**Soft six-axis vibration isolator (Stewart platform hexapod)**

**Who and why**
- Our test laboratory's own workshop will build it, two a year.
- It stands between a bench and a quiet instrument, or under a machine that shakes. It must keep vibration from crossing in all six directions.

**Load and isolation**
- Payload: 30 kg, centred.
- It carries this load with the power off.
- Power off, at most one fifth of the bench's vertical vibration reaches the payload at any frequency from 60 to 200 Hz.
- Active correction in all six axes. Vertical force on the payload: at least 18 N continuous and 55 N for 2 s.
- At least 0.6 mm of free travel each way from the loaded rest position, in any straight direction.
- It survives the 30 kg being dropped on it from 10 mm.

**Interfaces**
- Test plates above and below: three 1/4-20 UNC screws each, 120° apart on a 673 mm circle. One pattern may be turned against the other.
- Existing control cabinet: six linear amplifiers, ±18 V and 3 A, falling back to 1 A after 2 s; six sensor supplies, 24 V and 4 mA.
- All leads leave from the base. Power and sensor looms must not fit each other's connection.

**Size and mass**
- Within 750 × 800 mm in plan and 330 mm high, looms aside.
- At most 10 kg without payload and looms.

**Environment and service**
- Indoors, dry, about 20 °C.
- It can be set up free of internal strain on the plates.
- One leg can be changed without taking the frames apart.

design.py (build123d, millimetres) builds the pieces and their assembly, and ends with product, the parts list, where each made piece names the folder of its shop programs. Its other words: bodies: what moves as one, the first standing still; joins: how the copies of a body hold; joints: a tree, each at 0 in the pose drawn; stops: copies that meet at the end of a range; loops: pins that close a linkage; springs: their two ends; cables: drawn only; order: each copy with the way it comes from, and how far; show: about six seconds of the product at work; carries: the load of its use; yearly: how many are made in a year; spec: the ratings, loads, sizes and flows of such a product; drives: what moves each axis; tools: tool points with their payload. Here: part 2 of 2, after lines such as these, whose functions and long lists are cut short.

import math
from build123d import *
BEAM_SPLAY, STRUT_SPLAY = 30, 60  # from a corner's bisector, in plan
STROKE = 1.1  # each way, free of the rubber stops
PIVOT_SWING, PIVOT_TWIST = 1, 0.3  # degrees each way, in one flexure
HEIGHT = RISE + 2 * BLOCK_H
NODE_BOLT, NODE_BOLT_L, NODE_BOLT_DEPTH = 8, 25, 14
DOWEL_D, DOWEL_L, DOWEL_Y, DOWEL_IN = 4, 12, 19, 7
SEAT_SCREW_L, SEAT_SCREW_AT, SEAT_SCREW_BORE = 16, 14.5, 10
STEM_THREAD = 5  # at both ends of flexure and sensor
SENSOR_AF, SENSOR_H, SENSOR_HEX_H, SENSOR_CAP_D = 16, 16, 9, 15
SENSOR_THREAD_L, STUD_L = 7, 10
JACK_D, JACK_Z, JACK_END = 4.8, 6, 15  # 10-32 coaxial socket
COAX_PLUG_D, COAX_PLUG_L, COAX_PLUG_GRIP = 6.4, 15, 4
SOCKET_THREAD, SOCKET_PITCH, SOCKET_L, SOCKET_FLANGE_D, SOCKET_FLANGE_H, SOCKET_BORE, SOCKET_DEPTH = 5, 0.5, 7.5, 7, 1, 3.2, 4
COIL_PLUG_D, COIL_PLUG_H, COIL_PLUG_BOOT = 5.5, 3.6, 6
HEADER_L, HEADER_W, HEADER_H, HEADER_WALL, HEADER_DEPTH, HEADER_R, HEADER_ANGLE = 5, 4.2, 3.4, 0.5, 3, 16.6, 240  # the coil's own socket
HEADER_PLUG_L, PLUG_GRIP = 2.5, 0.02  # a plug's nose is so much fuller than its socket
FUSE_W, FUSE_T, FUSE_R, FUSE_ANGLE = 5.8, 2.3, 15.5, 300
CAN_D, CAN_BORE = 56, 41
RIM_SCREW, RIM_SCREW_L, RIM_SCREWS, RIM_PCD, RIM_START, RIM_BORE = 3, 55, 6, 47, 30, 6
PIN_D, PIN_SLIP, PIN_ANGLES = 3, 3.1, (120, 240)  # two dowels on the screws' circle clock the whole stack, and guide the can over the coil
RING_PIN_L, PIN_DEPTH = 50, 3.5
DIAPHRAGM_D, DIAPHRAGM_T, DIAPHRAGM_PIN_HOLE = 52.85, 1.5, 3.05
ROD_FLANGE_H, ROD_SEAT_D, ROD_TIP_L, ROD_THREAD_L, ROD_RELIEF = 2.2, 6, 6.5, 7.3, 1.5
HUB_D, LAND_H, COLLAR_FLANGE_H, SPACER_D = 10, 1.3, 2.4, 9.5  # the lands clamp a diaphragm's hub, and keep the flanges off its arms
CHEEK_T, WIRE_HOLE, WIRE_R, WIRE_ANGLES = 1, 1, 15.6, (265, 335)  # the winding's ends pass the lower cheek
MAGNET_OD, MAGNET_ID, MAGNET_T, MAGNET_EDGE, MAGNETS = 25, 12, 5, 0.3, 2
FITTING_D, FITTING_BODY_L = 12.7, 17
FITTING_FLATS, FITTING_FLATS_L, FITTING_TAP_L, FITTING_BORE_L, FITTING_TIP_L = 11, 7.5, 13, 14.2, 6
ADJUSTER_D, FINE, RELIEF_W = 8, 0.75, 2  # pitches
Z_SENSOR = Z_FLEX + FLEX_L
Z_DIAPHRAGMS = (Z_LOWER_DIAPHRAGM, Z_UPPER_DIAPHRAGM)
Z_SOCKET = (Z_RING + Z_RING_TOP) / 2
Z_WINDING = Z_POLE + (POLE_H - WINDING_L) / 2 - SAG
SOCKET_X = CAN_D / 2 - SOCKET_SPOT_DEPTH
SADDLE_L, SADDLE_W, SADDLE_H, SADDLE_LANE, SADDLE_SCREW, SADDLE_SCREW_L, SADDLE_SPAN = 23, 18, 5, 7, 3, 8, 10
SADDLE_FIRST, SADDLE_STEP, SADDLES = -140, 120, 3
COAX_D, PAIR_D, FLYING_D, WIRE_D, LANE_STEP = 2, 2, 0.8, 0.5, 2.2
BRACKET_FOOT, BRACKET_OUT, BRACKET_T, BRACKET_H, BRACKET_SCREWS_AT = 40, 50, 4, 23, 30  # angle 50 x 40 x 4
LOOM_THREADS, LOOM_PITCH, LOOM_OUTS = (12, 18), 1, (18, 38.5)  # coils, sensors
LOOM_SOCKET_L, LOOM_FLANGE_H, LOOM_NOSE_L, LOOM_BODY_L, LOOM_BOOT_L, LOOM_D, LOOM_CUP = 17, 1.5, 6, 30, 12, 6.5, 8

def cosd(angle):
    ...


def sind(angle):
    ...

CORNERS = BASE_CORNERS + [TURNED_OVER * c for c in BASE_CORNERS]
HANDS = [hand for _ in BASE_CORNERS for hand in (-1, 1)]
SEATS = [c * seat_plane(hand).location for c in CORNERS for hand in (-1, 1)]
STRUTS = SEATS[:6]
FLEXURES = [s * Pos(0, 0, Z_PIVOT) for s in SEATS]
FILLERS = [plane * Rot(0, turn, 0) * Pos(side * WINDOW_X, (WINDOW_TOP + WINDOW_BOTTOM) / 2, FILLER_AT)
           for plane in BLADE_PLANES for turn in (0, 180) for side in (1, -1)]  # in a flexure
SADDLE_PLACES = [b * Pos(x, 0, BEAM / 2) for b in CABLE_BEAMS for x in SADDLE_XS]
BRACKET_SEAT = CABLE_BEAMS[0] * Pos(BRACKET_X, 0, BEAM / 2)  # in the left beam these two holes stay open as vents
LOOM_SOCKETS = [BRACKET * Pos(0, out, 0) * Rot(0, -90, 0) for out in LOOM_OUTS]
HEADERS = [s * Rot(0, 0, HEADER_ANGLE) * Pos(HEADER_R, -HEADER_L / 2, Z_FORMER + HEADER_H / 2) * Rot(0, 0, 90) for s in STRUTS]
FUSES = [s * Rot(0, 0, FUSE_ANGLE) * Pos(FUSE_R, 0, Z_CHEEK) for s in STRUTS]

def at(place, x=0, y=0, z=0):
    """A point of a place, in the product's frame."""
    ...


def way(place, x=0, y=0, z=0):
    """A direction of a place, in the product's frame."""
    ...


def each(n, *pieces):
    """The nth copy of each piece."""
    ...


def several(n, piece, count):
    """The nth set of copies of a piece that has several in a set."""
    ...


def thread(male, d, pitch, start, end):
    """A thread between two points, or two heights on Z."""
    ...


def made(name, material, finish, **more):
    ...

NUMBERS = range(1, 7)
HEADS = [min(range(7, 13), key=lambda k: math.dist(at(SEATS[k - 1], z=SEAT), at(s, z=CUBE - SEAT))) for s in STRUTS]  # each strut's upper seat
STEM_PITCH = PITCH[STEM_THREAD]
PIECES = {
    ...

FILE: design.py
    **made("Upper fitting", "stainless steel 303", "stainless steel",  # cold-drawn bar
           threads=[thread(False, ADJUSTER_D, FINE, 0, FITTING_TAP_L), thread(True, STEM_THREAD, STEM_PITCH, FITTING_BODY_L + ROD_RELIEF, FITTING_BODY_L + FITTING_TIP_L)]),
    **made("Socket bracket", "aluminium 6063-T6", "#232427 aluminium",
           threads=[thread(False, d, LOOM_PITCH, (0, out, 0), (BRACKET_T, out, 0)) for d, out in zip(LOOM_THREADS, LOOM_OUTS)]),
    **made("Cable saddle", "PA12", "black plastic"),
    "Dowel": {"bought": f"ISO2338 {DOWEL_D}x{DOWEL_L}"},
    "Ring pin": {"bought": f"ISO2338 {PIN_D}x{RING_PIN_L}"},
    "Node bolt": {"bought": f"ISO7380 M{NODE_BOLT}x{NODE_BOLT_L}", "finish": "blackened steel"},
    "Seat screw": {"bought": f"ISO4762 M{STEM_THREAD}x{SEAT_SCREW_L}"},
    "Stud": {"bought": f"ISO4026 M{STEM_THREAD}x{STUD_L}"},
    "Hub washer": {"bought": f"ISO7089 M{ROD_SEAT_D}", "finish": "stainless steel"},
    "Hub nut": {"bought": f"ISO4032 M{ROD_SEAT_D}", "finish": "stainless steel"},
    "Rim screw": {"bought": f"ISO4762 M{RIM_SCREW}x{RIM_SCREW_L}", "finish": "stainless steel"},
    "Lock nut": {"bought": f"ISO4032 M{ADJUSTER_D}", "finish": "stainless steel"},
    "Thin nut": {"bought": f"ISO4035 M{ADJUSTER_D}x{FINE}", "finish": "stainless steel"},
    "Saddle screw": {"bought": f"ISO4762 M{SADDLE_SCREW}x{SADDLE_SCREW_L}"},
    "Force sensor": {"bought": "piezoelectric force sensor, range 450 N, safe overload 2700 N push and 2200 N pull, 11 mV/N, 24 V 4 mA, M5 both ends", "material": "stainless steel", "finish": "stainless steel", "grams": 23,
                     "threads": [thread(False, STEM_THREAD, STEM_PITCH, 0, SENSOR_THREAD_L), thread(False, STEM_THREAD, STEM_PITCH, SENSOR_H, SENSOR_H - SENSOR_THREAD_L),
                                 thread(True, JACK_D, 0.8, (-JACK_END, 0, JACK_Z), (-SENSOR_AF / 2 - 1, 0, JACK_Z))]},
    "Sensor plug": {"bought": "coaxial plug 10-32", "material": "stainless steel", "finish": "stainless steel", "grams": 2, "threads": [thread(False, JACK_D, 0.8, 0, COAX_PLUG_GRIP)]},
    "Winding": {"bought": "voice coil motor winding, 224 turns of 0.355 mm enamelled copper wire, 3.9 ohm, 6 N/A, 3 A peak", "material": "copper", "finish": "copper",
                "grams": 20},  # only the wire is bought: it is wound and bonded on the former
    "Ring magnet": {"bought": "ring magnet 25 x 12 x 5, magnetised along, neodymium N48H", "material": "neodymium magnet", "finish": "nickel", "grams": 14.2},
    "Coil socket": {"bought": "miniature panel socket M5 x 0.5, 2 pins, keyed, 3 A", "material": "brass", "finish": "nickel", "grams": 1,
                    "threads": [thread(True, SOCKET_THREAD, SOCKET_PITCH, 0, -SOCKET_L)]},
    "Coil plug": {"bought": "miniature angled push-pull plug, 2 pins, keyed, 3 A", "material": "pa6", "finish": "black plastic", "grams": 0.3},
    "Thermal fuse": {"bought": "thermal fuse 115 C, 3 A, radial leads", "material": "bakelite", "finish": "black plastic", "grams": 0.2},
    "Coil header": {"bought": "micro socket, 2 pins at 1.27 mm, keyed, solder tails, 3 A", "material": "pa6", "finish": "white plastic", "grams": 0.1},
    "Header plug": {"bought": "micro plug, 2 pins at 1.27 mm, keyed, 3 A", "material": "pa6", "finish": "white plastic", "grams": 0.05},
    "Loom socket": {"bought": "circular panel socket M12 x 1 with cable clamp, 12 pins, keyed, 3 A", "material": "brass", "finish": "nickel", "grams": 9,
                    "threads": [thread(True, LOOM_THREADS[0], LOOM_PITCH, 0, -BRACKET_T - 2)]},
    "Loom plug": {"bought": "circular push-pull cable plug 13 mm, 12 pins, keyed, 3 A", "material": "brass", "finish": "nickel", "grams": 16},
    "Coax loom socket": {"bought": "circular panel socket M18 x 1 with cable clamp, 6 coaxial contacts, keyed", "material": "brass", "finish": "nickel", "grams": 22,
                         "threads": [thread(True, LOOM_THREADS[1], LOOM_PITCH, 0, -BRACKET_T - 2)]},
    "Coax loom plug": {"bought": "circular push-pull cable plug 19 mm, 6 coaxial contacts, keyed", "material": "brass", "finish": "nickel", "grams": 38},
}

BODIES = {"base": [], "platform": [c for n in (4, 5, 6) for c in each(n, "Corner block", "Node", "Node bolt") + several(n, "Dowel", 2) + each(n - 2, "Beam")]}
JOINTS, LOOPS, STOPS, SPRINGS, DRIVES = [], [], [], [], []
RING = ((1, "Beam-1", 2), (2, "Cable beam-1", 3), (3, "Cable beam-2", 1), (4, "Beam-2", 5), (5, "Beam-3", 6), (6, "Beam-4", 4))
JOINS = [[beam, f"Corner block-{n}", "weld"] for first, beam, second in RING for n in (first, second)]  # TIG, dressed flush
JOINS += [[dowel, f"Corner block-{n}", "press"] for n in NUMBERS for dowel in several(n, "Dowel", 2)]  # m6 in H7 is only a light drive fit: the node's blind hole keeps the pin in
JOINS += [["Loom plug-1", "Loom socket-1", "press"], ["Coax loom plug-1", "Coax loom socket-1", "press"]]  # every plug latches in its socket and pulls out by hand
JOINS += [[filler, f"Flexure-{k}", "press"] for k in range(1, len(FLEXURES) + 1) for filler in several(k, "Damping filler", len(FILLERS))]


def pivot(name, on, moves, k):
    """The kth flexure is screwed fast at both ends; it bends both ways about its middle, and twists a little."""
    swing, twist = [-PIVOT_SWING, PIVOT_SWING], [-PIVOT_TWIST, PIVOT_TWIST]
    return {"name": name, "type": "ball", "on": on, "moves": moves, "at": at(FLEXURES[k - 1]), "axis": way(FLEXURES[k - 1], z=1),
            "range": {"tilt": swing, "lean": swing, "turn": twist}, "flexes": f"Flexure-{k}"}


for n, (strut, head) in enumerate(zip(STRUTS, HEADS), 1):
    armature, housing = f"armature {n}", f"housing {n}"
    pads, magnets, diaphragms, pins = several(n, "Stop pad", 2), several(n, "Ring magnet", MAGNETS), several(n, "Diaphragm", 2), several(n, "Ring pin", 2)
    washers = several(n, "Damper washer", 2)
    BODIES[armature] = [*pads, *diaphragms, *each(n, "Stud", "Force sensor", "Sensor plug", "Rod", "Stop collar", "Inner spacer", "Coil hub", "Coil former", "Winding",
                                     "Thermal fuse", "Coil header", "Header plug", "Hub washer", "Hub nut")]
    BODIES[housing] = [*magnets, *pins, *washers, *several(n, "Rim screw", RIM_SCREWS),
                       *each(n, "End cap", "Outer spacer", "Coil socket", "Coil plug", "Can", "Cone", "Magnet cup", "Centring sleeve", "Pole",
                             "Tube", "Damper mass", "Tube plug", "Lock nut", "Adjuster", "Thin nut", "Upper fitting")]
    BODIES["platform"] += each(head, "Flexure", "Seat screw") + several(head, "Damping filler", len(FILLERS))  # a flexure counts with its frame, though one end goes with the strut
    JOINS += [[pads[0], f"Rod-{n}", "glue"], [pads[1], f"Stop collar-{n}", "glue"], [*each(n, "Coil former", "Coil hub"), "glue"], [*each(n, "Winding", "Coil former"), "glue"],
              [*each(n, "Thermal fuse", "Coil former"), "glue"], [*each(n, "Coil header", "Coil hub"), "glue"],
              [magnets[0], f"Pole-{n}", "glue"], [*magnets, "glue"], [magnets[1], f"Magnet cup-{n}", "glue"],  # their own pull also holds the stack together
              [*each(n, "Centring sleeve", "Magnet cup"), "glue"], [*each(n, "Pole", "Centring sleeve"), "glue"], [*each(n, "Magnet cup", "Can"), "glue"],
              [*each(n, "Tube plug", "Tube"), "glue"], [*each(n, "Tube", "Cone"), "glue"],
              *([washer, other, "press"] for washer in washers for other in each(n, "Damper mass", "Tube")), *([pin, f"Outer spacer-{n}", "press"] for pin in pins),
              [*each(n, "Coil plug", "Coil socket"), "press"], [*each(n, "Header plug", "Coil header"), "press"]]
    JOINTS += [pivot(f"foot {n}", "base", armature, n),
               {"name": f"strut {n}", "type": "slide", "on": armature, "moves": housing, "at": at(strut, z=Z_SOCKET), "axis": way(strut, z=1), "range": [-STROKE, STROKE]}]
    top = pivot(f"head {n}", housing, "platform", head)
    if n == 1:
        JOINTS.append(top)
    else:
        LOOPS.append({"between": [housing, "platform"], **{key: top[key] for key in ("type", "at", "axis", "flexes")}})
    SPRINGS += [{"copy": diaphragm, "from": [housing, at(strut, RIM_PCD / 2, 0, z + DIAPHRAGM_T / 2)], "to": [armature, at(strut, (ROD_SEAT_D + HUB_D) / 4, 0, z + DIAPHRAGM_T / 2)]}
                for diaphragm, z in zip(diaphragms, Z_DIAPHRAGMS)]  # they, not the coil, carry the payload; each is clamped all round its rim and hub, and counts with its hub
    STOPS += [{"joint": f"strut {n}", "at": end, "between": [face, pad]} for end, face, pad in zip((STROKE, -STROKE), each(n, "End cap", "Cone"), pads)]
    # The stroke is the springs' travel, for sag, knocks and resonance. The coil cancels vibration of up to 0.025 mm (0.075 at peak), and holds no position.
    # Springs and former are left undamped along the strut, since a damper there would pass the high frequencies that the mount is to stop.
    DRIVES.append({"joint": f"strut {n}", "by": [f"Winding-{n}", magnets[0]], "rated": 6, "peak": 18, "speed": 100, "brake": False})


def put(copies, place=Pos(), x=0, y=0, z=1, travel=40):
    """A step of assembly, which comes from a direction of a place."""
    return {"put": [copies] if isinstance(copies, str) else copies, "from": way(place, x, y, z), "travel": travel}


def frame_steps(ring):
    """Two corners and three beams are pushed together in a jig; the third corner closes the triangle along its bisector."""
    (a, first, b), (_, second, c), (_, third, _) = ring
    toward = lambda n, side: (CORNERS[n - 1], cosd(BEAM_SPLAY), side * sind(BEAM_SPLAY), 0)
    return [{"put": [f"Corner block-{a}"]}, put(first, *toward(a, -1)), put(f"Corner block-{b}", *toward(a, -1)), put(second, *toward(b, -1)), put(third, *toward(a, 1)),
            put(f"Corner block-{c}", CORNERS[c - 1], -1, 0, 0), put([d for n in (a, b, c) for d in several(n, "Dowel", 2)], CORNERS[a - 1], travel=15)]


def flexure_steps(k):
    """Two plugs are pressed in from each side, until they lie just under the surface."""
    fillers = several(k, "Damping filler", len(FILLERS))
    return {"group": f"flexure {k}", "steps": [{"put": [f"Flexure-{k}"]}, *(put(fillers[i:i + 2], FLEXURES[k - 1] * FILLERS[i], travel=8) for i in range(0, len(FILLERS), 2))]}


def strut_steps(n):
    strut, head = STRUTS[n - 1], HEADS[n - 1]
    pads, magnets, diaphragms = several(n, "Stop pad", 2), several(n, "Ring magnet", MAGNETS), several(n, "Diaphragm", 2)
    washers = several(n, "Damper washer", 2)
    above = lambda *copies: [put(c if "-" in c or "@" in c else f"{c}-{n}", strut, travel=80) for c in copies]
    below = lambda *copies: [put(c if "-" in c or "@" in c else f"{c}-{n}", strut, z=-1, travel=80) for c in copies]
    return [
        flexure_steps(n), flexure_steps(head),
        {"group": f"magnet {n}", "steps": [{"put": [f"Can-{n}"]}, *below("Magnet cup"), *above("Centring sleeve"), *below(magnets[1], magnets[0], "Pole")]},
        {"group": f"coil {n}", "steps": [{"put": [f"Coil hub-{n}"]}, *above("Coil former"), {"put": [f"Winding-{n}"], "in_place": "wound"},  # its ends are soldered to fuse and header
                                         put(f"Thermal fuse-{n}", FUSES[n - 1], 1, 0, 0, 10), put(f"Coil header-{n}", HEADERS[n - 1], 0, -1, 0, 10)]},
        {"group": f"collar {n}", "steps": [{"put": [f"Stop collar-{n}"]}, *above(pads[1])]},
        {"group": f"ring {n}", "steps": [{"put": [f"Outer spacer-{n}"]}, put(several(n, "Ring pin", 2), strut, travel=RING_PIN_L),
                                         put(f"Coil socket-{n}", strut, 1, 0, 0, 15)]},  # the flying leads are soldered on in the open ring
        {"group": f"damper {n}", "steps": [{"put": [f"Damper mass-{n}"]}, *below(washers[0]), *above(washers[1])]},
        {"group": f"tube {n}", "steps": [{"put": [f"Tube-{n}"]}, put(f"@damper {n}", strut, z=-1, travel=100), *above("Tube plug")]},  # up to the bore's step; the cone's ledge shuts it in
        {"group": f"fitting {n}", "steps": [{"put": [f"Adjuster-{n}"]}, *below("Lock nut"), *above("Thin nut", "Upper fitting")]},
        {"group": f"strut {n}", "steps": [
            {"put": [f"Rod-{n}"]},
            *below(pads[0], "End cap"), *above(diaphragms[0], f"@coil {n}", "Inner spacer"),
            put(f"Header plug-{n}", HEADERS[n - 1], -1, 0, 0, 5), *above(f"@ring {n}"),  # plugged in the open, with the ring held above it on its leads
            *above(f"@magnet {n}"),  # the dowels enter the can 30 before home and the inner spacer the sleeve at 25; the coil enters the cup only at 11
            *above(diaphragms[1], f"@collar {n}", "Hub washer", "Hub nut", "Cone"), put(several(n, "Rim screw", RIM_SCREWS), strut, z=-1, travel=70),
            *below("Force sensor", "Stud", f"@flexure {n}"), *above(f"@tube {n}", f"@fitting {n}", f"@flexure {head}")]},
    ]


# Every thread takes medium thread-locker but those of the sensor's plug, and of the adjuster and its nuts, which take anti-seize.
# N m: saddle screw 0.3, rim screw 0.8, hub nut 2, M5 2.5, the adjuster's nuts 6, node bolt 10; each against a spanner on the flats next to it.
# Last, with the top frame on three posts of the jig, each adjuster is turned until its strut is free of load, and locked.
# Those posts stand between the frames whenever a payload is set down or taken off, and when the mount is carried.
# To change a strut, take the payload off and stand those posts between the frames again. Run the thin nut and the fitting down off the
# upper flexure (6), screw the adjuster down into the tube (7.5), and unscrew the sensor from the lower stud (5).
ORDER = [{"group": "base frame", "steps": frame_steps(RING[:3])}, {"group": "top frame", "steps": frame_steps(RING[3:])}, {"put": ["@base frame"]}]
for corner in (1, 2, 3):
    pair = (2 * corner - 1, 2 * corner)
    ORDER += [step for n in pair for step in strut_steps(n)]
    ORDER += [{"group": f"pair {corner}", "steps": [{"put": [f"Node-{corner}"]}, *(
        step for n in pair for step in (put(f"@strut {n}", SEATS[n - 1], travel=20), put(f"Seat screw-{n}", SEATS[n - 1], z=-1)))]},
        put(f"@pair {corner}", travel=20), put(f"Node bolt-{corner}")]  # a jig's posts carry the struts' heads until the top frame is bolted on
for corner in (4, 5, 6):
    ORDER += [put(f"Node-{corner}", SEATS[2 * corner - 1], 1, 0, 0, 50), *(put(f"Seat screw-{n}", SEATS[n - 1], z=-1) for n in (2 * corner - 1, 2 * corner))]
ORDER += [put("@top frame"), put([f"Node bolt-{n}" for n in (4, 5, 6)], z=-1)]
for n, strut in enumerate(STRUTS, 1):
    ORDER += [put(f"Coil plug-{n}", strut, 1, 0, 0, 10), put(f"Sensor plug-{n}", strut, -1, 0, 0, 6)]
ORDER += [{"group": "sockets", "steps": [{"put": ["Socket bracket-1"]}, put(["Loom socket-1", "Coax loom socket-1"], LOOM_SOCKETS[0], travel=25)]}]
for n, (copy, place) in enumerate([*((f"Cable saddle-{k}", p) for k, p in enumerate(SADDLE_PLACES, 1)), ("@sockets", BRACKET_SEAT)], 1):
    ORDER += [put(copy, place, travel=10), put(several(n, "Saddle screw", 2), place, travel=15)]
ORDER.append(put(["Loom plug-1", "Coax loom plug-1"], LOOM_SOCKETS[0], travel=10))


# Electrics. The controller's cabinet is left out; its two looms plug into the base's sockets, and neither fits the other's.
#   +-18 V, 3 A a channel, from the cabinet's six linear amplifiers, which fall back to 1 A after 2 s: coil loom, 12-pin plug and socket,
#     one twisted pair of 0.2 mm2 a strut, coil plug and socket, two flying leads, header plug and header, thermal fuse, winding.
#     1 A gives the rated 6 N and 3.9 W; at 13.5 K/W to the room the winding settles at 86 C. 3 A gives the peak 18 N, at 15 V when hot.
#   24 V, 4 mA a channel, from the cabinet's six sensor supplies: sensor loom, plug and socket with six coaxial contacts,
#     one coaxial lead a strut, force sensor; the signal returns on the same lead to that strut's compensator.
#   The cabinet's stop switch cuts all six amplifiers. No brake, encoder or fan: the diaphragms go on carrying the load.
STRAND_R = 2.1  # six leads side by side in a socket's clamp
LOOMS = {"coil": [(-340, 207, 10), (-400, 226, 5), (-470, 240, LOOM_D / 2)], "sensor": [(-340, 232, 17), (-400, 262, 13), (-470, 300, LOOM_D / 2)]}
OVER_THE_BEAM = [(-222, 104, 13), (-222, 134, 18), (-220, 153, 31), (-212, 176, 34)]  # from the left beam to the rear
SLACK = {  # each lead's free loop, from its strut to the base
    "coil": [[(-58, -262, 48), (-42, -246, 36), (-43, -227, 24)],
             [(48, -256, 52), (14, -246, 37), (-18, -238, 31), (-43, -222, 21)],
             [(252, 86, 50), (208, 112, 37), (186, 165, 32), (176, 186, 26)],
             [(203, 205, 48), (193, 195, 33), (174, 189, 22)],
             [(-198, 203, 48), (-187, 196, 35), (-196, 197, 20)],
             [(-254, 88, 51), (-216, 116, 43), (-188, 161, 38), (-183, 183, 31), (-193, 195, 19)]],
    "sensor": [[(-34, -277, 39), (-16, -261, 35), (-18, -243, 23), (-41, -225, 8)],
               [(32, -274, 40), (6, -258, 40), (-14, -238, 25), (-40, -222, 6)],
               [(256, 108, 37), (232, 132, 31), (214, 166, 32), (200, 192, 22), (178, 190, 7)],
               [(218, 179, 37), (208, 190, 25), (196, 192, 8), (174, 186, 4)],
               [(-215, 180, 39), (-198, 192, 31), (-192, 208, 20)],
               [(-256, 108, 39), (-228, 126, 39), (-186, 162, 35), (-177, 187, 28), (-183, 209, 16)]],
}


def cable(d, finish, stations):
    """A lead through stations (body, point) or (body, point, direction); left open, a direction follows the neighbours."""
    points = [Vector(station[1]) for station in stations]
    ways = [station[2] if len(station) > 2 else (points[k] - points[k - 1]).normalized() + (points[k + 1] - points[k]).normalized() for k, station in enumerate(stations)]
    return {"d": d, "finish": finish, "through": [[s[0], [round(v, 2) for v in p], [round(v, 3) for v in Vector(w).normalized()]] for s, p, w in zip(stations, points, ways)]}


def round_strut(strut, radius, angle, z):
    return at(strut, radius * cosd(angle), radius * sind(angle), z)


def to_socket(kind, n):
    """A lead's way from its slack loop, through the saddles, into the clamp of its socket on the base."""
    coil, stations = kind == "coil", [("base", point) for point in SLACK[kind][n - 1]]
    lane = (SADDLE_LANE if coil else -SADDLE_LANE) + LANE_STEP * (n % 2 - 0.5)  # above the beam's middle
    saddles = (SADDLE_PLACES[SADDLES:], SADDLE_PLACES[:SADDLES], [])[(n - 1) // 2]
    stations += [("base", at(p, x * SADDLE_W, lane, PAIR_D / 2), way(p, 1)) for p in saddles for x in (-1, 1)]
    socket = LOOM_SOCKETS[not coil] * Rot(0, 0, 60 * n) * Pos(STRAND_R, 0, -LOOM_SOCKET_L)
    if n <= 2:
        stations += [("base", Vector(p) + Vector(LANE_STEP * (n - 2 * coil), 0, 0)) for p in OVER_THE_BEAM]
        stations.append(("base", Vector(at(socket, z=-26)) + Vector(0, -5, 10)))
    elif n <= 4:
        stations.append(("base", at(socket, z=-50), way(socket, z=1)))
    return stations + [("base", at(socket, z=z), way(socket, z=1)) for z in (-10, LOOM_CUP)]


CABLES = [cable(LOOM_D, finish, [*(("base", at(socket, z=LOOM_FLANGE_H + LOOM_BODY_L + LOOM_BOOT_L + z), way(socket, z=1)) for z in (-LOOM_CUP, 5)),
                                 *(("base", p) for p in LOOMS[kind][:-1]), ("base", LOOMS[kind][-1], (-1, 0.3, 0))])  # sheathed, on to the cabinet
          for kind, finish, socket in zip(LOOMS, ("#55565a plastic", "white plastic"), LOOM_SOCKETS)]
for n, (strut, hand, header, fuse) in enumerate(zip(STRUTS, HANDS, HEADERS, FUSES), 1):
    armature, housing, hug = f"armature {n}", f"housing {n}", CAN_D / 2 + PAIR_D
    wire_ends = [(armature, round_strut(strut, WIRE_R, a, Z_WINDING), way(strut, z=-1)) for a in WIRE_ANGLES]
    CABLES += [
        cable(WIRE_D, "copper", [wire_ends[0], (armature, at(header, HEADER_L, 0.6, 0), way(header, -1))]),
        cable(WIRE_D, "copper", [wire_ends[1], (armature, at(fuse, 0, FUSE_W / 2, -FUSE_W / 2), way(fuse, 0, -1, 0))]),
        cable(WIRE_D, "copper", [(armature, at(fuse, 0.6, -FUSE_W / 2, WIRE_D - FUSE_W), way(fuse, 0, -1, 0)), (armature, at(header, HEADER_L, -0.6, 0), way(header, -1))]),
        *(cable(FLYING_D, colour, [  # silicone leads: from the socket, two thirds of a turn free round the former's skirt
            (housing, at(strut, SOCKET_X - SOCKET_L, side * 0.6, Z_SOCKET), way(strut, -1)),
            *((body, round_strut(strut, HEADER_R + side * 0.6, a, Z_SOCKET), way(strut, -sind(a), cosd(a)))
              for body, a in ((housing, 35), (housing, 85), (housing, 135), (armature, 185))),
            (armature, at(header, -HEADER_PLUG_L, -side * 0.6, 0), way(header, 1))]) for side, colour in ((1, "red plastic"), (-1, "black plastic"))),
        cable(PAIR_D, "#55565a plastic", [  # round the can to its underside
            (housing, at(strut, SOCKET_X + SOCKET_FLANGE_H + COIL_PLUG_H / 2, hand * COIL_PLUG_BOOT, Z_SOCKET), way(strut, 0, hand)),
            *((housing, round_strut(strut, hug, hand * a, Z_SOCKET), way(strut, -sind(a), hand * cosd(a))) for a in (50, 90, 130)), *to_socket("coil", n)]),
        cable(COAX_D, "white plastic", [(armature, at(strut, COAX_PLUG_GRIP - JACK_END - COAX_PLUG_L, 0, Z_SENSOR + JACK_Z), way(strut, -1)), *to_socket("sensor", n)]),
    ]


def strokes(shift=(0, 0, 0), turn=(0, 0, 0)):
    """The six strokes that shift the platform, or turn it about the cube's centre, until one strut is at its end."""
    rates = [Vector(way(s, z=1)).dot(Vector(shift) + Vector(turn).cross(s.position - Vector(0, 0, HEIGHT / 2))) for s in STRUTS]
    return {f"strut {n}": round(STROKE * rate / (max(map(abs, rates)) or 1), 2) for n, rate in enumerate(rates, 1)}


AXES = ((0, 0, 1), (1, 0, 0), (0, 1, 0))  # heave, sway and surge, then yaw, pitch and roll
SHOW = [{"move": strokes(**{how: Vector(axis) * side}), "seconds": 0.5} for how in ("shift", "turn") for axis in AXES for side in (1, -1)] + [{"move": strokes(), "seconds": 0.3}]

product = {
    "name": "Soft six-axis vibration isolator (cubic Stewart platform)",
    "yearly": 2,
    "pieces": PIECES,
    "bodies": BODIES,
    "joins": JOINS,
    "joints": JOINTS,
    "loops": LOOPS,
    "stops": STOPS,
    "springs": SPRINGS,
    "drives": DRIVES,
    "tools": [{"on": "Corner block-4", "at": [0, 0, HEIGHT], "payload_kg": 30}],
    "cables": CABLES,
    "order": ORDER,
    "show": SHOW,
    "carries": [{"on": [f"Corner block-{n}" for n in (4, 5, 6)], "newtons": 295}],
    "spec": {"grams": 8000, "volts": 18, "mates": [["Corner block-4", "1/4-20"]]},
}
